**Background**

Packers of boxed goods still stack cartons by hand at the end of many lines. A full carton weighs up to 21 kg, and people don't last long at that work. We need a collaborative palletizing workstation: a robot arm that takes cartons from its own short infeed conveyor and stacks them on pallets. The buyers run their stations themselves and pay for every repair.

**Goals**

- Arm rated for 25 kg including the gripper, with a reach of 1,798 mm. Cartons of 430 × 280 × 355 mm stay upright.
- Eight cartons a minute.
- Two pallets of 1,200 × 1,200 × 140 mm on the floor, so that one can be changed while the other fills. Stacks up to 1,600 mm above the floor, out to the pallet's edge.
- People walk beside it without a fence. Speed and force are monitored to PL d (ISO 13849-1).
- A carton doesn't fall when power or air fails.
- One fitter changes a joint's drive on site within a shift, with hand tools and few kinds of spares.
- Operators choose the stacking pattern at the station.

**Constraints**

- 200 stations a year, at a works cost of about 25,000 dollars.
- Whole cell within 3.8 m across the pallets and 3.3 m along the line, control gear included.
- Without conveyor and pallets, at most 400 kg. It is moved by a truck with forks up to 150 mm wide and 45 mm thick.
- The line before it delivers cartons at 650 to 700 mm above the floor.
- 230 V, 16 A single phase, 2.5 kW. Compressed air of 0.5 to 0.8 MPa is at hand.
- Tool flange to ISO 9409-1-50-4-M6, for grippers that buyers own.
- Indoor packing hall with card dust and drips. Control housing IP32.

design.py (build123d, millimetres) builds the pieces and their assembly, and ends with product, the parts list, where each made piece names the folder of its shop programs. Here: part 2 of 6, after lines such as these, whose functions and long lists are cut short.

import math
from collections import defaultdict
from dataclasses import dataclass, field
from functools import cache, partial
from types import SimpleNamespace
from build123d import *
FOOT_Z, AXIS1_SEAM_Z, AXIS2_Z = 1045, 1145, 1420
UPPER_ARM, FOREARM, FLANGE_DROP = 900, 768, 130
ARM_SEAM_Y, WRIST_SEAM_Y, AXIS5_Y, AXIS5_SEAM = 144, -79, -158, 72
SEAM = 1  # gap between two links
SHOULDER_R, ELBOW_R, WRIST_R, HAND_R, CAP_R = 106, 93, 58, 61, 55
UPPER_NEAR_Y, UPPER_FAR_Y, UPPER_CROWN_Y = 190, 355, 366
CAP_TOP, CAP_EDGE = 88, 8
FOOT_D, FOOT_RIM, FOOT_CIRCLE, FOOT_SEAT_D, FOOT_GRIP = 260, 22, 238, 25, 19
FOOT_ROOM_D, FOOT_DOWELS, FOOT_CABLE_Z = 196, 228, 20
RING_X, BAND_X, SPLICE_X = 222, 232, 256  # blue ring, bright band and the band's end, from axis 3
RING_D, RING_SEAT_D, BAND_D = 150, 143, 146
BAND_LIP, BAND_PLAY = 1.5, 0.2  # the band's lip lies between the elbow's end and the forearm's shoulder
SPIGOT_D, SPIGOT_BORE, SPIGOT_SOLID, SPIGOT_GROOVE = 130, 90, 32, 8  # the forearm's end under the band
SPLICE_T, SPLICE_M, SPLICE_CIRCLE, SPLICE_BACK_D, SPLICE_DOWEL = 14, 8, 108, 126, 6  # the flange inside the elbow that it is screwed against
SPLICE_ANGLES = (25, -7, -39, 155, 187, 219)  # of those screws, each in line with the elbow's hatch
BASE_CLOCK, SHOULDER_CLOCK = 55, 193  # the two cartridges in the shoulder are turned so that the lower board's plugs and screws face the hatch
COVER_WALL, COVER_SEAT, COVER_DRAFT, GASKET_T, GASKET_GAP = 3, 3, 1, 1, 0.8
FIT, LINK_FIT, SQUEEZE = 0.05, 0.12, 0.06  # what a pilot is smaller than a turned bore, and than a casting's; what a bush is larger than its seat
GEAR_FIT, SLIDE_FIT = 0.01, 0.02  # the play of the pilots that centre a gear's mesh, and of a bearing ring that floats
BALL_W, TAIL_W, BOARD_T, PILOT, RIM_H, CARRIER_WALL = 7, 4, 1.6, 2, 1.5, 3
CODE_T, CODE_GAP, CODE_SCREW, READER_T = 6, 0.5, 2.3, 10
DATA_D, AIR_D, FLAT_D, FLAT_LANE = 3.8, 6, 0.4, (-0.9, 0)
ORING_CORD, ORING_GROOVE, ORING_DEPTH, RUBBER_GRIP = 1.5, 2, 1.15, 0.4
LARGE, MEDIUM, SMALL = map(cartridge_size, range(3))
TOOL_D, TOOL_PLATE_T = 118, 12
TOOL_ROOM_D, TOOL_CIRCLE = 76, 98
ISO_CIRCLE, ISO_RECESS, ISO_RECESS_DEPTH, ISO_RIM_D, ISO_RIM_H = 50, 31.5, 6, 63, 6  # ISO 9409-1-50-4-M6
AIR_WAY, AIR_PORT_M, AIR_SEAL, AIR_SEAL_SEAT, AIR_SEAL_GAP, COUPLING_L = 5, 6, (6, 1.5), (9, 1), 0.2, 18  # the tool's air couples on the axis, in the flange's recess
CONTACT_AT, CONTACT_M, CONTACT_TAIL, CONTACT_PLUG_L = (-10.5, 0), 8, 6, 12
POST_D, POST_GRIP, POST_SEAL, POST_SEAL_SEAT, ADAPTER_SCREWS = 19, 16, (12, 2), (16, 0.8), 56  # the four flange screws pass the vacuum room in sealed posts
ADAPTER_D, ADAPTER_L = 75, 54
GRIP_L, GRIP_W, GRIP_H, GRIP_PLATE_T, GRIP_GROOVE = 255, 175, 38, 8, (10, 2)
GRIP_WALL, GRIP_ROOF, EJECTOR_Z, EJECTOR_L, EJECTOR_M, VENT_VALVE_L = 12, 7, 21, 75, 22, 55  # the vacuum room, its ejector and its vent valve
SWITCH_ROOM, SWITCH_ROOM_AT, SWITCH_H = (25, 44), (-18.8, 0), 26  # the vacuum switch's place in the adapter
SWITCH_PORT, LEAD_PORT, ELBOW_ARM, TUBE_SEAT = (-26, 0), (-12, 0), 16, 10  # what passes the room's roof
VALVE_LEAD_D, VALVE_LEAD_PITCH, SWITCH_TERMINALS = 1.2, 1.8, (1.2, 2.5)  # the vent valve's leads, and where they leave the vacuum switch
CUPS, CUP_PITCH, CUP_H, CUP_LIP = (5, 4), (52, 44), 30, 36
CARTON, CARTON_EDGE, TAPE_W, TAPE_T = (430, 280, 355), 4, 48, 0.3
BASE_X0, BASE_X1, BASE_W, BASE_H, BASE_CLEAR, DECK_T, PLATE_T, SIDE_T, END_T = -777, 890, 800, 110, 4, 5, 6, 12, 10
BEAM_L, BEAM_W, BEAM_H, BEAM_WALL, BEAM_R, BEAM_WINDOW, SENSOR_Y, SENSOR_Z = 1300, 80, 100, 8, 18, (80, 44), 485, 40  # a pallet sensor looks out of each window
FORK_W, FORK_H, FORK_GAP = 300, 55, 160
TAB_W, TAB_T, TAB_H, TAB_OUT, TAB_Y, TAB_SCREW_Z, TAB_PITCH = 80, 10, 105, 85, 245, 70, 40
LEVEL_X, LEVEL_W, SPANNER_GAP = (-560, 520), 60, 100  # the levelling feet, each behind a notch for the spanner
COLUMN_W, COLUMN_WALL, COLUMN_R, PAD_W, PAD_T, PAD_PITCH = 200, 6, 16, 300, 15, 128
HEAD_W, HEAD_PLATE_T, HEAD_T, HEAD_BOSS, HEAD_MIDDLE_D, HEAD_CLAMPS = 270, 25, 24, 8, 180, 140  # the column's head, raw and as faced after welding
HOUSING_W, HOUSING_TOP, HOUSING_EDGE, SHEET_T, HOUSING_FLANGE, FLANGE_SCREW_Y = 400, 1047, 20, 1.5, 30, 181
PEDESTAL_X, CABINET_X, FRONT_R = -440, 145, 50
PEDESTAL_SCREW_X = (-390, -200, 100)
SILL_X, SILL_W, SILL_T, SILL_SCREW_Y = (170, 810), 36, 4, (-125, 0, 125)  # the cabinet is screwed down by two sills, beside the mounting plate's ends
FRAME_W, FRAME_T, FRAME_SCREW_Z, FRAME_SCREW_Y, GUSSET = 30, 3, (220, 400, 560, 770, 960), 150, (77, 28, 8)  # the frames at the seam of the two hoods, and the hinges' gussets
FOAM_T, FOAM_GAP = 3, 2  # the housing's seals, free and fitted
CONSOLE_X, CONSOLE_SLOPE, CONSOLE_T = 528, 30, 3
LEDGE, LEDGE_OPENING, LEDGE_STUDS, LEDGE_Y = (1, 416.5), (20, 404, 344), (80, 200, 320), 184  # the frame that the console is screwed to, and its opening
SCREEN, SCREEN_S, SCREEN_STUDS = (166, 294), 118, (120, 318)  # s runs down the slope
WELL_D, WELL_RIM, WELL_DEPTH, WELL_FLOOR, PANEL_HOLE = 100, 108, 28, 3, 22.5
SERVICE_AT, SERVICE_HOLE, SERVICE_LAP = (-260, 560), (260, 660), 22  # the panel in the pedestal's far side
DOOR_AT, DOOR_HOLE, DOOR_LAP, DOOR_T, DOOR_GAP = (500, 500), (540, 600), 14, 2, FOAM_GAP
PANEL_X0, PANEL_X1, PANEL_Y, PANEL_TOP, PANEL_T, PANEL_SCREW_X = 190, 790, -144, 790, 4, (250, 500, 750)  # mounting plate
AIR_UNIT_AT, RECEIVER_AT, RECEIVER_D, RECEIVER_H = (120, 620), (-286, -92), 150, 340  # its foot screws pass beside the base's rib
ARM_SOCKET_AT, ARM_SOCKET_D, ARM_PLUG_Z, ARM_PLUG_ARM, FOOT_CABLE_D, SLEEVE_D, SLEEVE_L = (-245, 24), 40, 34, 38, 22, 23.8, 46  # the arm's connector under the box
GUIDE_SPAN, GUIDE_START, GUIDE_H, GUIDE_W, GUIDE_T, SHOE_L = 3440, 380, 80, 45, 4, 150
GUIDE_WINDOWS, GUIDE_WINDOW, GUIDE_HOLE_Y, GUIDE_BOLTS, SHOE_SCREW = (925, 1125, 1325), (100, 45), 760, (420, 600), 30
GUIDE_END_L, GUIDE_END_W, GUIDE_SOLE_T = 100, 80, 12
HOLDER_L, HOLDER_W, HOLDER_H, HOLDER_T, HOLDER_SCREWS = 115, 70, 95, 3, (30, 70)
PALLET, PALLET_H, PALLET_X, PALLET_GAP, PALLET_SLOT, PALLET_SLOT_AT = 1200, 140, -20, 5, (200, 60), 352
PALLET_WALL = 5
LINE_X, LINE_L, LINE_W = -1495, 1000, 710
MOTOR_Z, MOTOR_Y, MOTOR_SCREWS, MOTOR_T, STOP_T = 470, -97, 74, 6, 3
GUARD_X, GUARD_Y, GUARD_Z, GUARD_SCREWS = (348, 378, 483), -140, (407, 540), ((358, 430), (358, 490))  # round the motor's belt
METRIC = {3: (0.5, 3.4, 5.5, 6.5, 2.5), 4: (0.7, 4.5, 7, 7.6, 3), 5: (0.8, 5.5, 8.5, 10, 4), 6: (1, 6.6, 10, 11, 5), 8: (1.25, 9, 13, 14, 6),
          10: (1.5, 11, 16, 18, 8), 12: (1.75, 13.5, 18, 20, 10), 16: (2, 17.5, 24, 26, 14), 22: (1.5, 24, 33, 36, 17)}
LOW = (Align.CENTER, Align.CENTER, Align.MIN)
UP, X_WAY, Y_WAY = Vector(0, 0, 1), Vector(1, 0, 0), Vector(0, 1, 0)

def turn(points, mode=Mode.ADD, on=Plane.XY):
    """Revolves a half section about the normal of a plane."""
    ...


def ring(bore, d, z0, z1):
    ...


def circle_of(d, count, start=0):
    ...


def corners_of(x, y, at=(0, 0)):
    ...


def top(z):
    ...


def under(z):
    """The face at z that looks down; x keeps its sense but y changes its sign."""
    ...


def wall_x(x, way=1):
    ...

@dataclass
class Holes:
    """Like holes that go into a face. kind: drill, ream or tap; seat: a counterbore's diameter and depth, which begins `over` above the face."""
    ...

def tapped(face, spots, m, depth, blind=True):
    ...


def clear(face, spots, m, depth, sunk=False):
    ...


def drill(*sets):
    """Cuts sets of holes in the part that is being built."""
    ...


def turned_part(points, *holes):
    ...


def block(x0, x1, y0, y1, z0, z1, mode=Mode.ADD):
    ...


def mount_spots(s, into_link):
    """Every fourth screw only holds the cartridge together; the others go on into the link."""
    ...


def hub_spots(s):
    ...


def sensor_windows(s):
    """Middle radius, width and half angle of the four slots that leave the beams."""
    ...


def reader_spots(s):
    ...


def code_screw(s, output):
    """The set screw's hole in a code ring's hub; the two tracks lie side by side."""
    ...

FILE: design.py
def make_motor_code_ring(s):
    """Its lip stops on the shaft's end."""
    lip, z = s.shaft_bore + 0.5, s.motor_code_z
    return turned_part([(lip, z), (s.code_d, z), (s.code_d, z + CODE_T), (s.rear + GEAR_FIT, z + CODE_T, 0.3), (s.rear + GEAR_FIT, s.tail_z), (lip, s.tail_z)], code_screw(s, False))


def make_output_code_ring(s):
    """It stops on the cable tube's step."""
    return turned_part(ring(s.tail, s.code_d, s.step_z - CODE_T, s.step_z), code_screw(s, True))


def reader_threads(s):
    return tapped(under(s.lid_z), reader_spots(s), 3, READER_T, False)


def make_encoder_reader(s):
    """It reads both rings from outside, and so comes off with the carrier."""
    return turned_part([(s.code_d + 1, s.lid_z), (s.reader_d - SLIDE_FIT, s.lid_z, 0.3), (s.reader_d - SLIDE_FIT, s.lid_z + READER_T), (s.code_d + 1, s.lid_z + READER_T, 0.5)], reader_threads(s))


def make_cable_guard(s):
    """Lines the bores of the torque sensor and of the hub."""
    return turned_part(ring(s.sensor_bore - 1.6, s.sensor_bore - 0.1, s.sensor_z + PILOT, s.hub_z + s.hub_wall + 1))


def make_gauge(s):
    with BuildPart() as gauge:
        Box(sensor_windows(s)[1], s.beam_w - 2, 0.4, align=LOW)
    return gauge.part


# ================================================================ links
# Each link lies with X along the limb, Y along its joint's axis and Z across; Z = 0 is its plane of symmetry and the parting of its mould.
# A link is a bent pipe: two side lines of (x, y, corner radius), and widths along X.
PIPES = {
    "shoulder": dict(outer=[(-SHOULDER_R, 190, 0), (-SHOULDER_R, -SHOULDER_R, 95), (330, -SHOULDER_R, 0)], inner=[(SHOULDER_R, 190, 0), (SHOULDER_R, SHOULDER_R, 20), (330, SHOULDER_R, 0)],
                     widths=[(0, 2 * SHOULDER_R)], hand=-1, lag=196, step=24),
    "upper arm": dict(outer=[(-SHOULDER_R, 90, 0), (-SHOULDER_R, UPPER_CROWN_Y, 85), (110, UPPER_CROWN_Y, 900), (260, UPPER_FAR_Y, 900), (UPPER_ARM + ELBOW_R, UPPER_FAR_Y, 75), (UPPER_ARM + ELBOW_R, 90, 0)],
                      inner=[(SHOULDER_R, 90, 0), (SHOULDER_R, UPPER_NEAR_Y, 35), (UPPER_ARM - ELBOW_R, UPPER_NEAR_Y, 35), (UPPER_ARM - ELBOW_R, 90, 0)],
                      widths=[(0, 2 * SHOULDER_R), (420, 172), (620, 170), (UPPER_ARM, 2 * ELBOW_R)], hand=1, step=30),
    "elbow": dict(outer=[(-ELBOW_R, 190, 0), (-ELBOW_R, -80, 120), (310, -73, 0)], inner=[(ELBOW_R, 190, 0), (ELBOW_R, 78, 55), (310, 73, 0)],
                  widths=[(0, 2 * ELBOW_R), (230, 149)], hand=-1, lag=160, step=22),
    "forearm": dict(outer=[(FOREARM + WRIST_R, -115, 0), (FOREARM + WRIST_R, 57, 52), (190, 69, 0)], inner=[(FOREARM - WRIST_R, -115, 0), (FOREARM - WRIST_R, -58, 14), (190, -69, 0)],
                    widths=[(190, 137), (760, 2 * WRIST_R)], hand=-1, lag=108, step=18),
}


def blend(table, x):
    for (x0, v0), (x1, v1) in zip(table, table[1:]):
        if x < x1:
            t = max(0, (x - x0) / (x1 - x0))
            return v0 + (v1 - v0) * t * t * (3 - 2 * t)
    return table[-1][1]


def side_line(points, shift):
    """The edges of a side line, moved to its left by shift, and how far along it its sharp bends lie."""
    corners = [Vector(x, y) for x, y, _ in points]
    ways = [(b - a).normalized() for a, b in zip(corners, corners[1:])]
    edges, bends, last = [], [], None
    for k, (corner, (_, _, radius)) in enumerate(zip(corners, points)):
        a, b = ways[max(k - 1, 0)], ways[min(k, len(ways) - 1)]
        angle, middle = math.atan2(a.cross(b).Z, a.dot(b)), (a + b).normalized()
        corner += Vector(-middle.Y, middle.X) * shift / math.cos(angle / 2)
        run = (radius - math.copysign(1, angle) * shift) * abs(math.tan(angle / 2)) if radius else 0
        if last is not None:
            edges.append(Edge.make_line(last, corner - a * run))
        if radius:
            edges.append(Edge.make_tangent_arc(corner - a * run, a, corner + b * run))
            bends += [sum(e.length for e in edges) - edges[-1].length / 2] * (abs(angle) > 1)
        last = corner + b * run
    return edges, bends


def along(edges, s):
    for edge in edges:
        if s <= edge.length or edge is edges[-1]:
            return edge @ 0 + (edge % 0) * s if edge.geom_type == GeomType.LINE else edge @ (s / edge.length)
        s -= edge.length


def pipe(name, wall=0):
    """A loft through ellipses that span the two side lines and fan round each bend; with wall, the room inside."""
    p = PIPES[name]
    (outer, outer_bends), (inner, inner_bends) = side_line(p["outer"], -p["hand"] * wall), side_line(p["inner"], p["hand"] * wall)
    first, last, length = outer_bends[0], outer_bends[-1], sum(e.length for e in outer)
    lag = p["lag"] - 2 * wall if "lag" in p else (last - first - inner_bends[-1] + inner_bends[0]) / 2
    fan = lambda s: s - sum(lag * math.tanh(0.85 * (s - bend) / lag) for bend in outer_bends)
    count, sections = round(length / p["step"]), []
    for s in (length * k / count for k in range(count + 1)):
        a, b = along(outer, s), along(inner, fan(s) - fan(first) + inner_bends[0])
        middle, span = (a + b) / 2, (b - a).length / 2
        half_width = blend(p["widths"], middle.X) / 2 - wall
        oval = Wire([Edge.make_circle(1)]).transform_geometry(Matrix([[span, 0, 0, 0], [0, half_width, 0, 0], [0, 0, 1, 0], [0, 0, 0, 1]]))
        sections.append(Plane(middle, x_dir=b - a, z_dir=(b - a).cross(Vector(0, 0, 1))) * oval)
    return Solid.make_loft(sections)


def facing(x, y, way, clock=(0, 0, 1)):
    return Plane((x, y, 0), x_dir=clock, z_dir=(*way, 0))


HAND_AXIS = facing(0, AXIS5_Y, (-1, 0))  # up along axis 5
SOLE = AXIS1_SEAM_Z - FOOT_Z


def foot_body(wall=0):
    with BuildPart() as body:
        if wall:
            turn(ring(0, FOOT_ROOM_D, 0, SOLE + 10), on=facing(0, 0, (1, 0)))
        else:
            with BuildSketch():
                with BuildLine():
                    straight = Polyline((SOLE - FOOT_RIM, FOOT_D / 2 - 3), (SOLE - FOOT_RIM + 3, FOOT_D / 2), (SOLE + 10, FOOT_D / 2), (SOLE + 10, 0), (-10, 0), (-10, SHOULDER_R), (4, SHOULDER_R))
                    TangentArc(straight @ 1, straight @ 0, tangent=(1, 0))
                make_face()
            revolve(axis=Axis.X)
    return body.part


def wrist_body(wall=0):
    with BuildPart() as body:
        turn(ring(0, 2 * (HAND_R - wall), -AXIS5_SEAM - 10, CAP_TOP), on=HAND_AXIS)
        if not wall:
            turn(ring(0, 2 * WRIST_R, 0, WRIST_SEAM_Y - AXIS5_Y + 10), on=facing(0, AXIS5_Y, (0, 1)))
    return body.part


def cap_body(wall=0):
    with BuildPart() as body:
        turn(ring(0, 2 * (CAP_R - wall), -AXIS5_SEAM, CAP_TOP - wall), on=HAND_AXIS)
        fillet(body.edges().sort_by(Axis.X)[0], CAP_EDGE - wall)
    return body.part


@dataclass
class End:
    """A machined end of a link. bores: (diameter, depth) steps from its face; solid: how deep the metal fills the pipe;
    boss: (diameter at its root, at its top, height of the top) of a boss on the inside; neck: (diameter, length) of a turned-down outside; groove: how far down it an O-ring lies;
    back: the diameter to which the far side of the last bore is faced."""
    face: Plane
    d: float
    bores: list
    solid: float
    holes: list = field(default_factory=list)
    joint: Plane = None
    boss: tuple = None
    neck: tuple = None
    groove: float = 0
    back: float = 0


def seat_end(joint, d, s):
    """Takes a cartridge."""
    depth = s.seat_t - s.seat_z
    return End(joint, d, [(s.ring_d, -s.seat_z), (s.seat_bore, depth)], depth, [tapped(joint.offset(s.seat_z), mount_spots(s, True), s.mount_m, s.seat_t, False)], joint)


def hub_end(joint, d, s, spot=1.5):
    """Sits on a cartridge's torque sensor and carries the seam's seal."""
    face, wall_z = Plane(joint.offset(SEAM).origin, x_dir=joint.x_dir, z_dir=-joint.z_dir), s.hub_z + s.hub_wall
    bores = [(s.lip_d, s.lip_w), (s.ring_d + 3, s.proud + 1), (s.sensor_d + 4, s.hub_z - PILOT - SEAM), (s.hub_d, s.hub_z - SEAM), (s.sensor_bore, wall_z + 8)]
    holes = [Holes(joint.offset(wall_z), hub_spots(s), METRIC[s.hub_m][1], s.hub_wall, seat=(s.hub_seat, 0), over=spot + 5),
             Holes(face.offset(SEAM - s.hub_z), [(s.hub_circle / 2, 0)], s.dowel, s.dowel + 0.5, "ream", True)]
    return End(face, d, bores, s.proud + 10, holes, joint, (s.sensor_d + 28, s.sensor_d + 12, wall_z + spot - SEAM))


@dataclass
class Hatch:
    """A slanted opening over a link's corner, from a to b; the cover lies to the left. turns: where its screws sit, in degrees from b."""
    a: tuple
    b: tuple
    turns: tuple
    m: int = 4
    inset: float = 9
    rim: float = 17
    depth: float = 14

    @property
    def face(self):
        way = (Vector(self.b) - Vector(self.a)).normalized()
        return Plane((Vector(self.a) + Vector(self.b)) / 2, x_dir=way, z_dir=(-way.Y, way.X, 0))


SIX, SEVEN, EIGHT = (42, 90, 138, -42, -90, -138), (0, 45, 92, 138, -45, -92, -138), (28, 72, 114, 154, -28, -72, -114, -154)


@dataclass
class Link:
    body: callable
    wall: float
    ends: list
    hatches: list = field(default_factory=list)
    holes: list = field(default_factory=list)


def splice_ends():
    """The elbow's and the forearm's. Screws from inside the elbow draw the spigot's tip against a flange; a dowel sets the forearm's roll."""
    tip, depth = facing(BAND_X, 0, (-1, 0)), SPLICE_X - BAND_LIP - BAND_X
    back, spots, pin = tip.offset(SPLICE_T), [circle_of(SPLICE_CIRCLE, 1, angle)[0] for angle in SPLICE_ANGLES], [(0, SPLICE_CIRCLE / 2)]
    socket = End(facing(SPLICE_X - BAND_LIP, 0, (1, 0)), RING_D, [(SPIGOT_D, depth), (SPIGOT_BORE, depth + SPLICE_T)], depth + SPLICE_T + 2,
                 [clear(back, spots, SPLICE_M, SPLICE_T), Holes(back, pin, SPLICE_DOWEL, SPLICE_T, "ream")], neck=(RING_SEAT_D - FIT, SPLICE_X - BAND_LIP - RING_X), back=SPLICE_BACK_D)
    spigot = End(tip, RING_D, [(SPIGOT_BORE, SPIGOT_SOLID)], SPIGOT_SOLID, [tapped(tip, spots, SPLICE_M, 2 * SPLICE_M + 0.5), Holes(tip, pin, SPLICE_DOWEL, 10, "ream", True)],
                 neck=(SPIGOT_D - LINK_FIT, SPLICE_X + BAND_PLAY - BAND_X), groove=SPIGOT_GROOVE)
    return socket, spigot


def clocked(face, angle):
    return Plane(face.location * Rot(0, 0, angle))


SPLICE_SOCKET, SPLICE_SPIGOT = splice_ends()
FOOT_SOLE = facing(SOLE, 0, (1, 0))
FOOT_BOLTS = Holes(facing(SOLE - FOOT_GRIP, 0, (-1, 0)), circle_of(FOOT_CIRCLE, 4, 45), METRIC[12][1], FOOT_GRIP, seat=(FOOT_SEAT_D, 0), over=SOLE)
LINKS = {
    "foot": Link(foot_body, 8, [hub_end(facing(0, 0, (1, 0)), 2 * SHOULDER_R, LARGE), End(FOOT_SOLE, FOOT_D, [], 0, [Holes(FOOT_SOLE, circle_of(FOOT_DOWELS, 2, 90), 8, 11, "ream", True)])],
                 holes=[FOOT_BOLTS, Holes(Plane((SOLE - FOOT_CABLE_Z, 0, -FOOT_D / 2 - 1), x_dir=(1, 0, 0), z_dir=(0, 0, -1)), [(0, 0)], FOOT_CABLE_D, 40)]),
    "shoulder": Link(partial(pipe, "shoulder"), 6, [seat_end(clocked(facing(AXIS2_Z - AXIS1_SEAM_Z, 0, (1, 0), Y_WAY), BASE_CLOCK), 2 * SHOULDER_R, LARGE),
                                                    seat_end(clocked(facing(0, ARM_SEAM_Y, (0, 1)), SHOULDER_CLOCK), 2 * SHOULDER_R, LARGE)],
                     [Hatch((135, -SHOULDER_R), (-SHOULDER_R, 56), tuple(180 - t for t in SEVEN))]),
    "upper arm": Link(partial(pipe, "upper arm"), 7, [hub_end(facing(0, ARM_SEAM_Y, (0, 1)), 2 * SHOULDER_R, LARGE), hub_end(facing(UPPER_ARM, ARM_SEAM_Y, (0, 1)), 2 * ELBOW_R, MEDIUM)],
                      [Hatch((-SHOULDER_R, 234), (129, UPPER_CROWN_Y), SIX), Hatch((UPPER_ARM - 120, UPPER_FAR_Y), (UPPER_ARM + ELBOW_R, 234), SIX)]),
    "elbow": Link(partial(pipe, "elbow"), 6, [seat_end(facing(0, ARM_SEAM_Y, (0, 1)), 2 * ELBOW_R, MEDIUM), SPLICE_SOCKET], [Hatch((140, -76), (-ELBOW_R, 48), EIGHT)]),
    "forearm": Link(partial(pipe, "forearm"), 5, [SPLICE_SPIGOT, seat_end(facing(FOREARM, WRIST_SEAM_Y, (0, -1), X_WAY), 2 * WRIST_R, SMALL)],  # its board's tall plugs lie toward the elbow
                    [Hatch((FOREARM - 68, 59), (FOREARM + WRIST_R, -16), SIX, 3, 7, 13, 12)]),
    "wrist": Link(wrist_body, 12.5, [hub_end(facing(0, WRIST_SEAM_Y, (0, -1)), 2 * WRIST_R, SMALL, 3), seat_end(facing(AXIS5_SEAM, AXIS5_Y, (1, 0)), 2 * HAND_R, SMALL)],
                  [Hatch((32, AXIS5_Y - HAND_R), (-68, AXIS5_Y + HAND_R), (60, 120, -60, -120), 3, 6.5, 12.5, 0)]),
}
LINKS["wrist"].ends[0].boss, LINKS["wrist"].ends[0].solid = None, 0  # the wrist's own wall is thick enough


@cache
def skin(name, wall=0):
    return LINKS[name].body(wall)


@cache
def hatch_rim(name, k):
    """Where the hatch's plane cuts the skin, in that plane."""
    face = LINKS[name].hatches[k].face
    cut = min(skin(name).intersect(Face.make_rect(420, 300, face)).faces(), key=lambda f: (f.center() - face.origin).length)
    return face.to_local_coords(cut.outer_wire())


def rim_point(name, k, turn_angle, inset):
    rim = hatch_rim(name, k)
    at = (rim.intersect(Edge.make_line((0, 0), Vector(300, 0).rotate(Axis.Z, turn_angle)))).vertices()[0].center()
    way = rim.tangent_at(rim.param_at_point(at))
    inward = Vector(-way.Y, way.X) * math.copysign(1, way.cross(at).Z * -1)
    return tuple(round(v, 1) for v in tuple(at + inward * inset)[:2])


@cache
def hatch_outline(name, k, inset):
    rim = hatch_rim(name, k).bounding_box()
    turns = [math.degrees(math.atan2(rim.size.Y * y, rim.size.X * x)) for x, y in circle_of(2, 24, 7.5)]
    return Face(Wire([Edge.make_spline([rim_point(name, k, t, inset) for t in turns], periodic=True)]))


@cache
def hatch_screws(name, k):
    h = LINKS[name].hatches[k]
    return tapped(h.face, [rim_point(name, k, t, h.inset) for t in h.turns], h.m, 2 * h.m + 1.5)


def beyond(face, mode=Mode.SUBTRACT, size=(420, 300), height=200):
    with Locations(face):
        Box(*size, height, align=LOW, mode=mode)


@cache
def link_room(name):
    """The cored hollow of a link: the pipe's inside, less the solid ends and the hatches' rims."""
    link = LINKS[name]
    with BuildPart() as room:
        add(skin(name, link.wall))
        for end in link.ends:
            if end.solid:
                boss = [(end.boss[0], -end.solid), (end.boss[1], -end.boss[2], 3), (0, -end.boss[2])] if end.boss else [(0, -end.solid)]
                turn([(0, 120), (end.d + 6, 120), (end.d + 6, -end.solid), *boss], Mode.SUBTRACT, end.face)
        for k, hatch in enumerate(link.hatches):
            if hatch.depth:
                beyond(hatch.face.offset(-hatch.depth))
                extrude(hatch.face * hatch_outline(name, k, hatch.rim), amount=hatch.depth + 2, both=True)
    return room.part


def bore_section(end):
    points, depth = [(0, 5), (end.bores[0][0] + 1.6, 5), (end.bores[0][0] + 1.6, 0)], 0.8
    for d, next_depth in end.bores:
        points += [(d, -depth), (d, -next_depth)]
        depth = next_depth
    return points + [(0, -depth)]


def make_link(name):
    link = LINKS[name]
    with BuildPart() as casting:
        add(skin(name))
        for end in link.ends:
            turn(ring(0, end.d + 60, 0, 120), Mode.SUBTRACT, end.face)
        for hatch in link.hatches:
            beyond(hatch.face)
        add(link_room(name), mode=Mode.SUBTRACT)
        for end in link.ends:
            if end.bores:
                turn(bore_section(end), Mode.SUBTRACT, end.face)
            if end.neck:
                turn(ring(end.neck[0], end.d + 20, -end.neck[1], 5), Mode.SUBTRACT, end.face)
            if end.groove:
                turn(ring(SPIGOT_D - 2 * ORING_DEPTH, end.d, -end.groove - ORING_GROOVE / 2, -end.groove + ORING_GROOVE / 2), Mode.SUBTRACT, end.face)
            if end.back:
                turn(ring(0, end.back, -end.solid - 1, -end.bores[-1][1]), Mode.SUBTRACT, end.face)
            drill(*end.holes)
        drill(*link.holes, *(hatch_screws(name, k) for k in range(len(link.hatches))))
    return casting.part


def cover_screws(name, k):
    """In the cover's own frame: z = 0 is its rim."""
    h, spots = LINKS[name].hatches[k], hatch_screws(name, k).spots
    return Holes(top(COVER_SEAT), spots, METRIC[h.m][1], COVER_SEAT, seat=(2 * h.m + 0.6, 0), over=110)


def cover_plane(name, k):
    return LINKS[name].hatches[k].face.offset(GASKET_GAP)


def cover_boss(name, k, wall=0):
    """The drafted recess for a screw's head; with wall, the boss round it."""
    d, rise = cover_screws(name, k).seat[0] + 2 * wall, 110
    return [(0, COVER_SEAT - 2 * wall), (d, COVER_SEAT - 2 * wall), (d + 2 * rise * math.tan(math.radians(COVER_DRAFT)), rise), (0, rise)]


def cover_form(name, k, wall=0):
    """The corner that the hatch cuts off, with its screw recesses; with wall, the room under it."""
    boss = turned_part(cover_boss(name, k, wall * 0.85))
    with BuildPart() as form:
        add(cover_plane(name, k).to_local_coords(skin(name, wall)))
        beyond(Plane.XY, Mode.INTERSECT)
        with Locations(*cover_screws(name, k).spots):
            add(boss, mode=Mode.SUBTRACT)
    return max(form.solids(), key=lambda s: s.volume)


def make_cover(name, k):
    screws = cover_screws(name, k)
    with BuildPart() as cover:
        add(cover_form(name, k))
        add(cover_form(name, k, COVER_WALL), mode=Mode.SUBTRACT)
        drill(Holes(screws.face, screws.spots, screws.d, screws.depth))
    return cover.part


def make_wrist_cap():
    """A round cap on a slanted rim."""
    screws, plane = cover_screws("wrist", 0), cover_plane("wrist", 0)
    with BuildPart() as room:
        add(plane.to_local_coords(cap_body(COVER_WALL)))
        beyond(screws.face, Mode.INTERSECT)
        with Locations(*screws.spots):
            Cylinder(screws.seat[0] / 2 + 2, 120, align=LOW, mode=Mode.SUBTRACT)
    with BuildPart() as cap:
        add(plane.to_local_coords(cap_body()))
        beyond(Plane.XY, Mode.INTERSECT)
        extrude(hatch_outline("wrist", 0, 0.5), amount=COVER_SEAT + 1, dir=UP)
        add(max(room.solids(), key=lambda s: s.volume), mode=Mode.SUBTRACT)
        extrude(hatch_outline("wrist", 0, LINKS["wrist"].hatches[0].rim + 1), amount=COVER_SEAT + 1, dir=UP, mode=Mode.SUBTRACT)
        drill(screws)
    return cap.part


def make_gasket(name, k):
    h = LINKS[name].hatches[k]
    with BuildPart() as gasket:
        with BuildSketch():
            add(hatch_outline(name, k, 0.6))
            add(hatch_outline(name, k, h.rim), mode=Mode.SUBTRACT)
            with Locations(*hatch_screws(name, k).spots):
                Circle(METRIC[h.m][1] / 2, mode=Mode.SUBTRACT)
        extrude(amount=GASKET_T, dir=(0, 0, 1))
    return gasket.part


BLUE_RING = [(RING_SEAT_D, 0, 0.3), (RING_D, 0, 0.5), (RING_D, BAND_X - RING_X, 0.5), (RING_SEAT_D, BAND_X - RING_X, 0.3)]


def make_blue_ring():
    return turned_part(BLUE_RING)


def band_section():
    length = SPLICE_X - BAND_X
    return [(RING_SEAT_D, 0, 0.3), (BAND_D, 0, 0.3), (BAND_D, length, 0.8), (SPIGOT_D + 1, length, 0.3), (SPIGOT_D + 1, length - BAND_LIP), (RING_SEAT_D, length - BAND_LIP)]


def make_bright_band():
    """A closed ring, bonded on the elbow's neck; the forearm's shoulder shuts its lip in."""
    return turned_part(band_section())


# ================================================================ tool flange and gripper; z runs down from the seam of axis 5
TOOL_FACE = FLANGE_DROP - AXIS5_SEAM
TOOL_HUB = hub_end(Plane.XY, TOOL_D, SMALL)
HUB_END_Z, HUB_WALL_Z = TOOL_FACE - TOOL_PLATE_T, SMALL.hub_z + SMALL.hub_wall
GRIP_Z = TOOL_FACE + ADAPTER_L
CUP_PLATE_Z = GRIP_Z + GRIP_H + GASKET_GAP
LIP_Z = CUP_PLATE_Z + GRIP_PLATE_T + CUP_H
GRIP_SCREWS = [(x * (GRIP_L - GRIP_WALL) / 2, y * (GRIP_W - GRIP_WALL) / 2) for x, y in [*corners_of(2, 0.8), *corners_of(1.5, 2), (0, -1), (0, 1)]]

ISO_SPOTS, FLOOR_Z = circle_of(ISO_CIRCLE, 4, 45), TOOL_FACE - ISO_RECESS_DEPTH
NOSE_Z, SPIGOT_Z = FLOOR_Z + AIR_SEAL_GAP, GRIP_Z + PILOT - AIR_SEAL_GAP
CUP_GRID = [((i - (CUPS[0] - 1) / 2) * CUP_PITCH[0], (j - (CUPS[1] - 1) / 2) * CUP_PITCH[1]) for i in range(CUPS[0]) for j in range(CUPS[1])]
CUP_SPOTS = [spot for spot in CUP_GRID if math.hypot(*spot) > ISO_CIRCLE / 2]  # the middle stays free for a key to the flange's screws


def tool_hub_section():
    steps, z = [], SEAM
    for d, depth in TOOL_HUB.bores[:-1]:
        steps += [(d, z, 0.5), (d, depth + SEAM)]
        z = depth + SEAM
    return [(TOOL_D, SEAM, 0.5), *steps, (SMALL.sensor_bore, z), (SMALL.sensor_bore, HUB_WALL_Z, 1), (TOOL_ROOM_D, HUB_WALL_Z), (TOOL_ROOM_D, HUB_END_Z, 0.5), (TOOL_D, HUB_END_Z, 0.5)]


def tool_hub_holes():
    return [clear(top(HUB_WALL_Z), hub_spots(SMALL), SMALL.hub_m, SMALL.hub_wall), Holes(under(SMALL.hub_z), [(SMALL.hub_circle / 2, 0)], SMALL.dowel, SMALL.hub_wall, "ream"),
            tapped(top(HUB_END_Z), circle_of(TOOL_CIRCLE, 6), 4, 10)]


def make_tool_hub():
    with BuildPart() as hub:
        turn(tool_hub_section())
        drill(*tool_hub_holes())
    return hub.part


def tool_flange_section():
    return [(0, HUB_END_Z - PILOT), (TOOL_ROOM_D - FIT, HUB_END_Z - PILOT, 0.4), (TOOL_ROOM_D - FIT, HUB_END_Z), (TOOL_D, HUB_END_Z, 0.5), (TOOL_D, TOOL_FACE - ISO_RIM_H, 2),
            (ISO_RIM_D, TOOL_FACE - ISO_RIM_H), (ISO_RIM_D, TOOL_FACE, 0.5), (0, TOOL_FACE)]


def tool_flange_holes():
    face, floor, web = top(TOOL_FACE), top(FLOOR_Z), FLOOR_Z - HUB_END_Z + PILOT  # ISO 9409-1-50-4-M6
    return [clear(face.offset(-ISO_RIM_H), circle_of(TOOL_CIRCLE, 6), 4, TOOL_PLATE_T - ISO_RIM_H), tapped(face, ISO_SPOTS, 6, TOOL_PLATE_T + PILOT, False), Holes(face, [(ISO_CIRCLE / 2, 0)], 6, 6.5, "ream", True),
            tapped(floor, [(0, 0)], AIR_PORT_M, web, False), tapped(floor, [CONTACT_AT], CONTACT_M, web, False)]


def make_tool_flange():
    """The floor of its recess holds the air port and the tool's socket; both couple as a tool is screwed on."""
    with BuildPart() as flange:
        turn(tool_flange_section())
        drill(Holes(top(TOOL_FACE), [(0, 0)], ISO_RECESS, ISO_RECESS_DEPTH, sink=ISO_RECESS + 1), *tool_flange_holes())
    return flange.part


def adapter_section():
    return [(0, NOSE_Z), (ISO_RECESS - FIT, NOSE_Z, 0.4), (ISO_RECESS - FIT, TOOL_FACE), (ADAPTER_D, TOOL_FACE, 0.5), (ADAPTER_D, GRIP_Z, 0.5),
            (ISO_RECESS - FIT, GRIP_Z), (ISO_RECESS - FIT, SPIGOT_Z, 0.3), (0, SPIGOT_Z)]


def adapter_holes():
    """Those from the gripper's side, and those from the arm's. The air's way has an O-ring at each end."""
    air = lambda face: Holes(face, [(0, 0)], AIR_WAY, (SPIGOT_Z - NOSE_Z) / 2 + 1, seat=AIR_SEAL_SEAT)
    return ([clear(top(GRIP_Z), ISO_SPOTS, 6, ADAPTER_L), tapped(top(GRIP_Z), circle_of(ADAPTER_SCREWS, 2, 90), 6, 15), Holes(top(GRIP_Z), [SWITCH_ROOM_AT], *SWITCH_ROOM, blind=True, over=PILOT), air(top(SPIGOT_Z))],
            [Holes(under(TOOL_FACE), [(ISO_CIRCLE / 2, 0)], 6, 6.5, "ream", True), tapped(under(NOSE_Z), [CONTACT_AT], CONTACT_M, GRIP_Z - SWITCH_ROOM[1] - NOSE_Z + 0.5, False), air(under(NOSE_Z))])


def make_tool_adapter():
    return turned_part(adapter_section(), *(holes for side in adapter_holes() for holes in side))


def post_holes():
    """For the flange's screws, and the seats of the O-rings round them."""
    return [Holes(top(GRIP_H), ISO_SPOTS, METRIC[6][1], GRIP_H, seat=(METRIC[6][3], GRIP_H - POST_GRIP)), Holes(top(GRIP_H), ISO_SPOTS, METRIC[6][3], 1, seat=POST_SEAL_SEAT)]


def vacuum_body_holes():
    roof = top(GRIP_ROOF)
    return [clear(roof, circle_of(ADAPTER_SCREWS, 2, 90), 6, GRIP_ROOF), tapped(top(GRIP_H), GRIP_SCREWS, 4, 10),
            tapped(roof, [(0, 0)], AIR_PORT_M, GRIP_ROOF - PILOT, False), tapped(roof, [SWITCH_PORT], 5, GRIP_ROOF, False), Holes(roof, [LEAD_PORT], 5, GRIP_ROOF - PILOT),
            *(tapped(wall_x(way * GRIP_L / 2, way), [(0, EJECTOR_Z)], EJECTOR_M, GRIP_WALL, False) for way in (1, -1))]


def make_vacuum_body():
    with BuildPart() as body:
        with BuildSketch():
            RectangleRounded(GRIP_L, GRIP_W, 8)
        extrude(amount=GRIP_H)
        with BuildSketch(top(GRIP_ROOF)):
            RectangleRounded(GRIP_L - 2 * GRIP_WALL, GRIP_W - 2 * GRIP_WALL, 12)
            with Locations(*ISO_SPOTS):
                Circle(POST_D / 2, mode=Mode.SUBTRACT)
        extrude(amount=GRIP_H, mode=Mode.SUBTRACT)
        with BuildSketch(top(EJECTOR_Z)):
            Rectangle(GRIP_L + 10, GRIP_W + 10)
            RectangleRounded(GRIP_L - 2 * GRIP_GROOVE[1], GRIP_W - 2 * GRIP_GROOVE[1], 8 - GRIP_GROOVE[1], mode=Mode.SUBTRACT)
        extrude(amount=GRIP_GROOVE[0] / 2, both=True, mode=Mode.SUBTRACT)
        Cylinder(ISO_RECESS / 2, PILOT, align=LOW, mode=Mode.SUBTRACT)
        drill(*vacuum_body_holes(), *post_holes())
    return body.part


def cup_plate_holes():
    return [clear(top(GRIP_PLATE_T), GRIP_SCREWS, 4, GRIP_PLATE_T), tapped(top(GRIP_PLATE_T), CUP_SPOTS, 8, GRIP_PLATE_T, False), Holes(top(GRIP_PLATE_T), ISO_SPOTS, METRIC[6][3], GRIP_PLATE_T)]


def make_cup_plate():
    with BuildPart() as plate:
        with BuildSketch():
            RectangleRounded(GRIP_L, GRIP_W, 8)
        extrude(amount=GRIP_PLATE_T)
        drill(*cup_plate_holes())
    return plate.part


def make_gripper_gasket():
    with BuildPart() as gasket:
        with BuildSketch():
            RectangleRounded(GRIP_L - 1, GRIP_W - 1, 8)
            RectangleRounded(GRIP_L - 2 * GRIP_WALL, GRIP_W - 2 * GRIP_WALL, 12, mode=Mode.SUBTRACT)
            with Locations(*GRIP_SCREWS):
                Circle(2.25, mode=Mode.SUBTRACT)
        extrude(amount=GASKET_T)
    return gasket.part


def make_suction_cup():
    return turned_part([(4, -7), (8, -7, 0.5), (8, 0), (15, 0), (15, 7), (19, 8), (19, 14), (27, 18), (19, 22), (CUP_LIP, CUP_H - 1), (CUP_LIP, CUP_H), (CUP_LIP - 4, CUP_H), (14, 22), (14, 10), (4, 10)])


def make_ejector():
    """An air tube plugs into its tail; it sucks through the cross hole, behind which its non-return flap lies, and blows out at its head."""
    way = [(18, 3), (18, -8), (5, -40), (5, -58), (1.5, -58), (1.5, -63), (6, TUBE_SEAT - EJECTOR_L), (6, -EJECTOR_L)]
    return turned_part([(19, -EJECTOR_L, 1), (19, -GRIP_WALL), (EJECTOR_M, -GRIP_WALL, 0.5), (EJECTOR_M, 0), (26, 0), (26, 3, 1), *way], Holes(Plane.XZ.offset(10), [(0, -53)], 7, 20))


def make_vent_valve():
    """Shut, as it is without current; it opens the silencer in its head to the room."""
    return turned_part([(0, -VENT_VALVE_L), (19, -VENT_VALVE_L, 1), (19, -GRIP_WALL), (EJECTOR_M, -GRIP_WALL, 0.5), (EJECTOR_M, 0), (26, 0), (26, 3, 1), (18, 3), (18, 2), (0, 2)])


def make_air_fitting():
    """A swivel elbow, tightened by a key in its top: its collar seals on the roof's inside at z = 0."""
    z, branch = EJECTOR_Z - GRIP_ROOF, Plane((0, 0, EJECTOR_Z - GRIP_ROOF), x_dir=(0, 1, 0), z_dir=(1, 0, 0))
    with BuildPart() as fitting:
        turn([(0, -4.5), (AIR_PORT_M, -4.5, 0.5), (AIR_PORT_M, 0), (13, 0), (13, z + 7, 2), (0, z + 7)])
        turn([(0, 0), (11, 0), (11, ELBOW_ARM, 1), (0, ELBOW_ARM)], on=branch)
        turn(ring(0, 4, -4.5, z + 3), Mode.SUBTRACT)
        turn([(0, 0), (3.8, 0), (3.8, ELBOW_ARM - TUBE_SEAT), (AIR_D, ELBOW_ARM - TUBE_SEAT), (AIR_D, ELBOW_ARM), (0, ELBOW_ARM)], Mode.SUBTRACT, branch)
    return fitting.part


def make_air_coupling():
    """Its collar seals on the flange's inside at z = 0; the tube is pushed into its turning end."""
    return turned_part([(4, -6), (AIR_PORT_M, -6, 0.5), (AIR_PORT_M, 0), (11, 0), (11, COUPLING_L, 1), (AIR_D, COUPLING_L), (AIR_D, COUPLING_L - TUBE_SEAT), (4, COUPLING_L - TUBE_SEAT)])


def make_tool_socket():
    """Its collar lies on the flange's inside at z = 0, its rings flush with the recess's floor."""
    web = FLOOR_Z - HUB_END_Z + PILOT
    return turned_part([(0, -web), (CONTACT_M, -web, 0.4), (CONTACT_M, 0), (9.6, 0), (9.6, CONTACT_TAIL, 1), (0, CONTACT_TAIL)])


def make_tool_plug():
    """Flush with the adapter's nose at z = 0; its pins are drawn pushed in, as one."""
    return turned_part([(0, -CONTACT_PLUG_L), (CONTACT_M, -CONTACT_PLUG_L, 0.5), (CONTACT_M, 0), (6, 0), (6, AIR_SEAL_GAP), (0, AIR_SEAL_GAP)])


def make_lead_seal():
    length = GRIP_ROOF - PILOT
    return turned_part(ring(0, 5 + RUBBER_GRIP, 0, length), Holes(top(length), circle_of(VALVE_LEAD_PITCH, 2), VALVE_LEAD_D, length))


def make_vacuum_switch():
    return turned_part([(0, -4), (5, -4, 0.4), (5, 0), (10, 0), (10, SWITCH_H, 1), (0, SWITCH_H)])


def make_carton():
    with BuildPart() as carton:
        Box(*CARTON, align=LOW)
        fillet(carton.edges(), CARTON_EDGE)
        with Locations((0, 0, 4)):
            Box(*(side - 8 for side in CARTON), align=LOW, mode=Mode.SUBTRACT)
        x, z = CARTON[0] / 2, CARTON[2] - CARTON_EDGE  # a tape closes its flaps and runs down both ends
        bent([(x, z, 0), (x, 0, CARTON_EDGE), (-x, 0, CARTON_EDGE), (-x, z, 0)], TAPE_T, Plane.XZ.offset(-TAPE_W / 2), TAPE_W)
    return carton.part


# ================================================================ sheet metal
def strip(points, t):
    """The section of a bent sheet: one face runs through (x, y, radius) corners, the other lies t to its left."""
    near, far = side_line(points, 0)[0], side_line(points, t)[0]
    return Face(Wire([*near, Edge.make_line(near[-1] @ 1, far[-1] @ 1), *far, Edge.make_line(far[0] @ 0, near[0] @ 0)]))


def bent(points, t, plane, length):
    return extrude(plane * strip(points, t), amount=length, dir=plane.z_dir)


def wall_y(y):
    """A face that looks along y, away from the middle; its own x and y are the station's x and z, with x reversed on the far side."""
    return Plane((0, y, 0), x_dir=(-math.copysign(1, y), 0, 0), z_dir=(0, math.copysign(1, y), 0))


def on_wall(side, spots):
    return [(-side * x, z) for x, z in spots]


def window(face, spots, w, h, r, depth):
    with BuildSketch(face) as outline:
        with Locations(*spots):
            RectangleRounded(w, h, r)
    extrude(outline.sketch, amount=-depth, mode=Mode.SUBTRACT)


def plate(w, h, t, *holes, r=0):
    with BuildPart() as flat:
        with BuildSketch():
            RectangleRounded(w, h, r) if r else Rectangle(w, h)
        extrude(amount=t)
        drill(*holes)
    return flat.part


def box_tube(w, h, wall, r, length):
    with BuildSketch() as section_sketch:
        RectangleRounded(w, h, r)
        RectangleRounded(w - 2 * wall, h - 2 * wall, r - wall, mode=Mode.SUBTRACT)
    return extrude(section_sketch.sketch, amount=length)


def make_tube(w, h, wall, r, length):
    with BuildPart() as tube:
        box_tube(w, h, wall, r, length)
    return tube.part


# ================================================================ base and column
DECK_X0, DECK_Z, BEAM_Z = BASE_X0 + BEAM_W, BASE_H - DECK_T, BASE_H - BEAM_H / 2
INSIDE_W, SKIRT_H = BASE_W - 2 * SIDE_T, DECK_Z - BASE_CLEAR
RIB_X = [side * x for side in (-1, 1) for x in ((FORK_GAP - PLATE_T) / 2, FORK_GAP / 2 + FORK_W + PLATE_T / 2)]
PAD_SPOTS = [(i * PAD_PITCH, j * PAD_PITCH) for i in (-1, 0, 1) for j in (-1, 0, 1) if i or j]
COLUMN_Z, GUIDE_Z = BASE_H + 2 * PAD_T, GUIDE_T + GUIDE_H / 2
TAB_SPOTS = [(side * TAB_Y + k * TAB_PITCH / 2, TAB_SCREW_Z) for side in (-1, 1) for k in (-1, 1)]
PANEL_FEET = [(x, PANEL_Y + 24) for x in PANEL_SCREW_X]
SILL_SPOTS = [(x, y) for x in SILL_X for y in SILL_SCREW_Y]
RECEIVER_FEET = [(RECEIVER_AT[0] + side * (RECEIVER_D / 2 + 13), RECEIVER_AT[1]) for side in (-1, 1)]
SLOPE = Plane(Pos(CONSOLE_X, 0, HOUSING_TOP) * Rot(0, CONSOLE_SLOPE, 0))

# Each metal part near the mains has a stud of its own for an earth lead: its flush head, the way it points and the sheet's thickness
EARTH_STUDS = {
    "Deck": ((300, 60, DECK_Z), UP, DECK_T),
    "Mounting plate": ((245, PANEL_Y - PANEL_T, 690), Y_WAY, PANEL_T),
    "Pedestal end": ((PEDESTAL_X, 150, 330), X_WAY, SHEET_T),
    "Service panel": ((SERVICE_AT[0], HOUSING_W / 2 + FOAM_GAP + SHEET_T, 300), -Y_WAY, SHEET_T),
    "Cabinet": ((185, HOUSING_W / 2, 600), -Y_WAY, SHEET_T),
    "Console": (SLOPE.from_local_coords((300, 0, CONSOLE_T)), -SLOPE.z_dir, CONSOLE_T),
    "Door": ((280, HOUSING_W / 2 + DOOR_GAP + DOOR_T, 380), -Y_WAY, DOOR_T),
    "Motor bracket": ((LINE_X + GUARD_SCREWS[0][0], MOTOR_Y - MOTOR_T, 515), Y_WAY, MOTOR_T),
}


def earth_hole(name, at=Location()):
    """In the frame of a piece that stands at `at`."""
    head, way, wall = EARTH_STUDS[name]
    return Holes(Plane(at.inverse() * Plane(head, z_dir=-way).location), [(0, 0)], 4, wall, "ream")


def flange_spots(xs):
    return [(x, side * FLANGE_SCREW_Y) for x in xs for side in (-1, 1)]


def deck_holes():
    return [tapped(top(BASE_H), flange_spots(PEDESTAL_SCREW_X) + SILL_SPOTS + PANEL_FEET + RECEIVER_FEET, 6, DECK_T, False), earth_hole("Deck")]


def make_deck():
    with BuildPart() as deck:
        block(DECK_X0, BASE_X1, -BASE_W / 2, BASE_W / 2, DECK_Z, BASE_H)
        drill(*deck_holes(), clear(top(BASE_H), PAD_SPOTS, 12, DECK_T))
    return deck.part


def make_side_plate():
    with BuildPart() as side:
        with BuildSketch():
            with Locations((DECK_X0, BASE_CLEAR)):
                Rectangle(BASE_X1 - DECK_X0, SKIRT_H, align=Align.MIN)
            with GridLocations(FORK_W + FORK_GAP, 0, 2, 1):
                RectangleRounded(FORK_W, 2 * FORK_H, 10, mode=Mode.SUBTRACT)
            with Locations(*((x, 0) for x in LEVEL_X)):
                RectangleRounded(SPANNER_GAP, 2 * FORK_H, 10, mode=Mode.SUBTRACT)
        extrude(amount=SIDE_T)
    return side.part


def make_rib():
    return plate(INSIDE_W, SKIRT_H, PLATE_T)


def make_belly_plate():
    """Closes the two middle ribs to a box, against the arm's tilting moment."""
    return plate(FORK_GAP - 2 * PLATE_T, INSIDE_W, PLATE_T)


def end_plate_holes():
    return [tapped(top(END_T), [(y, z - BASE_CLEAR - SKIRT_H / 2) for y, z in TAB_SPOTS], 8, END_T, False)]


def make_end_plate():
    return plate(INSIDE_W, SKIRT_H, END_T, *end_plate_holes())


BEAM_RUN, BEAM_BACK_H = BEAM_L - 2 * PLATE_T, BEAM_H - BEAM_WALL
BEAM_FRONT = Plane((BEAM_W / 2, SENSOR_Z - BEAM_Z, BEAM_RUN / 2), x_dir=(0, 0, -1), z_dir=(1, 0, 0))


def make_guide_beam():
    """Front and top of the beam; it lies along z, its top toward +y."""
    x, y = BEAM_W / 2, BEAM_H / 2
    with BuildPart() as beam:
        bent([(x, -y, 0), (x, y, BEAM_R), (-x, y, 0)], BEAM_WALL, Plane.XY, BEAM_RUN)
        window(BEAM_FRONT, [(-SENSOR_Y, 0), (SENSOR_Y, 0)], *BEAM_WINDOW, 7, BEAM_WALL)
    return beam.part


def beam_back_holes():
    spots = TAB_SPOTS + [(side * y, GUIDE_Z) for side in (-1, 1) for y in GUIDE_BOLTS]
    return [tapped(top(BEAM_WALL), [(y, z - BEAM_Z + BEAM_WALL / 2) for y, z in spots], 8, BEAM_WALL, False)]


def make_beam_back():
    sensors = Holes(top(BEAM_WALL), [(y, SENSOR_Z - BEAM_Z + BEAM_WALL / 2) for y in (-SENSOR_Y, SENSOR_Y)], PANEL_HOLE, BEAM_WALL)
    return plate(BEAM_RUN, BEAM_BACK_H, BEAM_WALL, sensors, *beam_back_holes())


def make_beam_cap():
    with BuildPart() as cap:
        with BuildSketch() as outline:
            Rectangle(BEAM_W, BEAM_H)
            fillet(outline.vertices().sort_by(Axis((0, 0, 0), (1, 1, 0)))[-1], BEAM_R)
        extrude(amount=PLATE_T)
    return cap.part


def level_block_holes():
    return [tapped(top(PAD_T), [(0, 0)], 16, PAD_T, False)]


def make_level_block():
    return plate(LEVEL_W, LEVEL_W, PAD_T, *level_block_holes())


def make_levelling_foot(m, d, pad, height):
    with BuildPart() as foot:
        turn([(0, 0), (d, 0), (d, pad / 3), (0.7 * d, 0.8 * pad), (m + 8, pad), (m, pad), (m, height, 1), (0, height)])
        with BuildSketch(top(pad)):
            RegularPolygon(0.75 * m, 6, major_radius=False)
        extrude(amount=8)
    return foot.part


def make_floor_tab():
    """Its upright leg lies on x = 0; slots let it follow the floor."""
    with BuildPart() as tab:
        bent([(0, TAB_H, 0), (0, 0, 2.5 * TAB_T), (TAB_OUT, 0, 0)], TAB_T, Plane.XZ.offset(-TAB_W / 2), TAB_W)
        with BuildSketch(wall_x(0)):
            with Locations((-TAB_PITCH / 2, TAB_SCREW_Z), (TAB_PITCH / 2, TAB_SCREW_Z)):
                SlotOverall(16, 10, rotation=90)
        extrude(amount=TAB_T, mode=Mode.SUBTRACT)
        drill(clear(top(TAB_T), [(TAB_OUT - 20, 0)], 12, TAB_T))  # for a floor anchor
    return tab.part


def pad_holes():
    return [tapped(top(PAD_T), PAD_SPOTS, 12, PAD_T, False)]


def make_column_pad():
    return plate(PAD_W, PAD_W, PAD_T, *pad_holes(), Holes(top(PAD_T), [(0, 0)], 150, PAD_T), r=10)


def make_column_foot():
    return plate(PAD_W, PAD_W, PAD_T, clear(top(PAD_T), PAD_SPOTS, 12, PAD_T), Holes(top(PAD_T), [(0, 0)], 150, PAD_T), r=10)


def make_column():
    return make_tube(COLUMN_W, COLUMN_W, COLUMN_WALL, COLUMN_R, FOOT_Z - HEAD_T - COLUMN_Z)


def head_holes():
    return [tapped(top(HEAD_T), circle_of(FOOT_CIRCLE, 4, 45), 12, HEAD_T, False), Holes(top(HEAD_T), circle_of(FOOT_DOWELS, 2, 90), 8, 10, "ream", True)]


def head_clamp_holes():
    return clear(top(HEAD_PLATE_T), circle_of(HEAD_CLAMPS, 6), 6, HEAD_PLATE_T)


def make_column_head():
    """The foot's seat is a boss that is milled on the welded column; the corners lie well under the pedestal's roof."""
    with BuildPart() as head:
        add(plate(HEAD_W, HEAD_W, HEAD_PLATE_T, head_clamp_holes(), r=20))
        turn(ring(HEAD_MIDDLE_D, 2 * HEAD_W, HEAD_T, HEAD_PLATE_T), Mode.SUBTRACT)
        turn(ring(FOOT_D, 2 * HEAD_W, HEAD_T - HEAD_BOSS, HEAD_T), Mode.SUBTRACT)
        drill(*head_holes())
    return head.part


# ================================================================ pallet guides; each runs along z from its outer end, open toward +x
GUIDE_TIP, SHOE_H = GUIDE_SPAN / 2 - GUIDE_END_L, GUIDE_H + 2 * GUIDE_T
GUIDE_L = GUIDE_TIP - GUIDE_START
GUIDE_BACK = Plane((0, 0, GUIDE_TIP), x_dir=(0, 0, 1), z_dir=(-1, 0, 0))


def shoe_threads():
    """In both flanges, since the far guide lies the other way up."""
    return [tapped(wall_y(side * GUIDE_H / 2), on_wall(side, [(GUIDE_W / 2, SHOE_SCREW)]), 6, GUIDE_T, False) for side in (-1, 1)]


def guide_holes():
    return [clear(GUIDE_BACK, [(-y, 0) for y in GUIDE_BOLTS], 8, GUIDE_T), Holes(GUIDE_BACK, [(-GUIDE_HOLE_Y, 0)], 16, GUIDE_T), *shoe_threads()]


def make_pallet_guide():
    with BuildPart() as guide:
        y, r = GUIDE_H / 2, 2 * GUIDE_T
        bent([(GUIDE_W, y, 0), (0, y, r), (0, -y, r), (GUIDE_W, -y, 0)], GUIDE_T, Plane.XY, GUIDE_L)
        window(GUIDE_BACK, [(-y, 0) for y in GUIDE_WINDOWS], *GUIDE_WINDOW, 7, GUIDE_T)
        drill(*guide_holes())
    return guide.part


def make_guide_spacer():
    return turned_part(ring(10, 16, 0, GUIDE_W - GUIDE_T))


def make_guide_shoe():
    x, y = GUIDE_W + 2 * GUIDE_T + 1, SHOE_H / 2
    with BuildPart() as shoe:
        bent([(-10, -y, 0), (x, -y, 2 * GUIDE_T + 1), (x, y, 2 * GUIDE_T + 1), (-10, y, 0)], GUIDE_T, Plane.XY, SHOE_L)
        drill(*(clear(wall_y(side * y), on_wall(side, [(GUIDE_W / 2, SHOE_SCREW)]), 6, GUIDE_T) for side in (-1, 1)))
    return shoe.part


def make_guide_end():
    """Closes the shoe at y = 0; its shelf runs outward along -y and carries the holder."""
    with BuildPart() as end:
        bent([(0, GUIDE_SOLE_T, 0), (0, SHOE_H, 2 * GUIDE_T), (2 * HOLDER_T - GUIDE_END_L, SHOE_H, 0)], GUIDE_T, Plane.YZ.offset(-GUIDE_END_W / 2), GUIDE_END_W)
        drill(clear(top(SHOE_H), [(0, y - GUIDE_END_L) for y in HOLDER_SCREWS], 5, GUIDE_T))
    return end.part


def make_guide_sole():
    with BuildPart() as sole:
        with BuildSketch() as outline:
            Rectangle(GUIDE_END_W, GUIDE_END_L, align=(Align.CENTER, Align.MAX))
            fillet(outline.vertices().group_by(Axis.Y)[0], 8)
        extrude(amount=GUIDE_SOLE_T)
    return sole.part


def make_scanner_holder(hand):
    """The bracket on a guide's end, for a safety radar; hand 1 is the near one. Its side lies on x = 0, its end on y = 0."""
    r, spots = 2 * HOLDER_T, [(-GUIDE_W / 2 - GUIDE_T, y) for y in HOLDER_SCREWS]
    with BuildPart() as holder:
        bent([(-HOLDER_W, 0, 0), (0, 0, r), (0, HOLDER_H, r), (-HOLDER_W, HOLDER_H, 0)], HOLDER_T, Plane.XZ.offset(-HOLDER_L), HOLDER_L - r)
        with BuildSketch(Plane.YZ):
            Polygon((HOLDER_L, 15), (HOLDER_L, HOLDER_H), (HOLDER_L - 16, HOLDER_H), (HOLDER_L - 16, HOLDER_H - 15), align=None)
        extrude(amount=-HOLDER_W, mode=Mode.SUBTRACT)
        bent([(0, 35, 0), (0, 0, r), (r + 1, 0, 0)], HOLDER_T, Plane.YZ.offset(-HOLDER_W), HOLDER_W - r - 3)
        bent([(r + 1, HOLDER_H, 0), (0, HOLDER_H, r), (0, HOLDER_H - 25, 0)], HOLDER_T, Plane.YZ.offset(-HOLDER_W), HOLDER_W - r - 3)
        window(wall_x(0), [(72, 52)], 28, 36, 3, HOLDER_T)
        drill(clear(top(HOLDER_T), spots, 5, HOLDER_T), Holes(top(HOLDER_H), spots, 10, HOLDER_T))
        if hand < 0:
            mirror(about=Plane.XZ, mode=Mode.REPLACE)
    return holder.part


def pallet_form(wall):
    with BuildPart() as form:
        with BuildSketch(top(wall)):
            RectangleRounded(PALLET - 2 * wall, PALLET - 2 * wall, 10 - wall)
        extrude(amount=PALLET_H - 2 * wall)
        half, height = PALLET_SLOT[0] / 2 + wall, PALLET_SLOT[1] + wall
        for at in (-PALLET_SLOT_AT, PALLET_SLOT_AT):
            block(at - half, at + half, -PALLET, PALLET, 0, height, Mode.SUBTRACT)
            block(-PALLET, PALLET, at - half, at + half, 0, height, Mode.SUBTRACT)
    return form.part


def make_pallet():
    with BuildPart() as pallet:
        add(pallet_form(0))
        add(pallet_form(PALLET_WALL), mode=Mode.SUBTRACT)
    return pallet.part


# ================================================================ pedestal, cabinet and console
SIDE_Y = HOUSING_W / 2
HOUSING_LINE = [(SIDE_Y - HOUSING_FLANGE, BASE_H, 0), (SIDE_Y, BASE_H, 2 * SHEET_T), (SIDE_Y, HOUSING_TOP, HOUSING_EDGE),
                (-SIDE_Y, HOUSING_TOP, HOUSING_EDGE), (-SIDE_Y, BASE_H, 2 * SHEET_T), (HOUSING_FLANGE - SIDE_Y, BASE_H, 0)]
CONSOLE_L = round((BASE_X1 - CONSOLE_X) / math.cos(math.radians(CONSOLE_SLOPE)))
DOOR_Y = SIDE_Y + DOOR_GAP + DOOR_T
SERVICE_SPOTS = [(SERVICE_AT[0] + i * (SERVICE_HOLE[0] + SERVICE_LAP) / 2, SERVICE_AT[1] + j * (SERVICE_HOLE[1] / 2 - 30)) for i in (-1, 1) for j in (-1, 0, 1)]
LEDGE_SPOTS = [(s, side * LEDGE_Y) for s in LEDGE_STUDS for side in (-1, 1)] + [((LEDGE[k] + LEDGE_OPENING[k]) / 2, 0) for k in range(2)]
FRAME_SPOTS = [(side * y, z) for side in (-1, 1) for y, z in [*((SIDE_Y - SHEET_T - FRAME_W / 2, z) for z in FRAME_SCREW_Z), (FRAME_SCREW_Y, HOUSING_TOP - SHEET_T - FRAME_W / 2)]]
# The seam's screws beside the door are driven from the cabinet; the others, by a long driver, through holes in the pedestal's end
DOOR_SIDE_SPOTS = [(y, z) for y, z in FRAME_SPOTS if y > 0 and abs(z - DOOR_AT[1]) < DOOR_HOLE[1] / 2]
ACCESS_SPOTS = [spot for spot in FRAME_SPOTS if spot not in DOOR_SIDE_SPOTS]
SCREEN_SPOTS = corners_of(*SCREEN_STUDS, (SCREEN_S, 0))
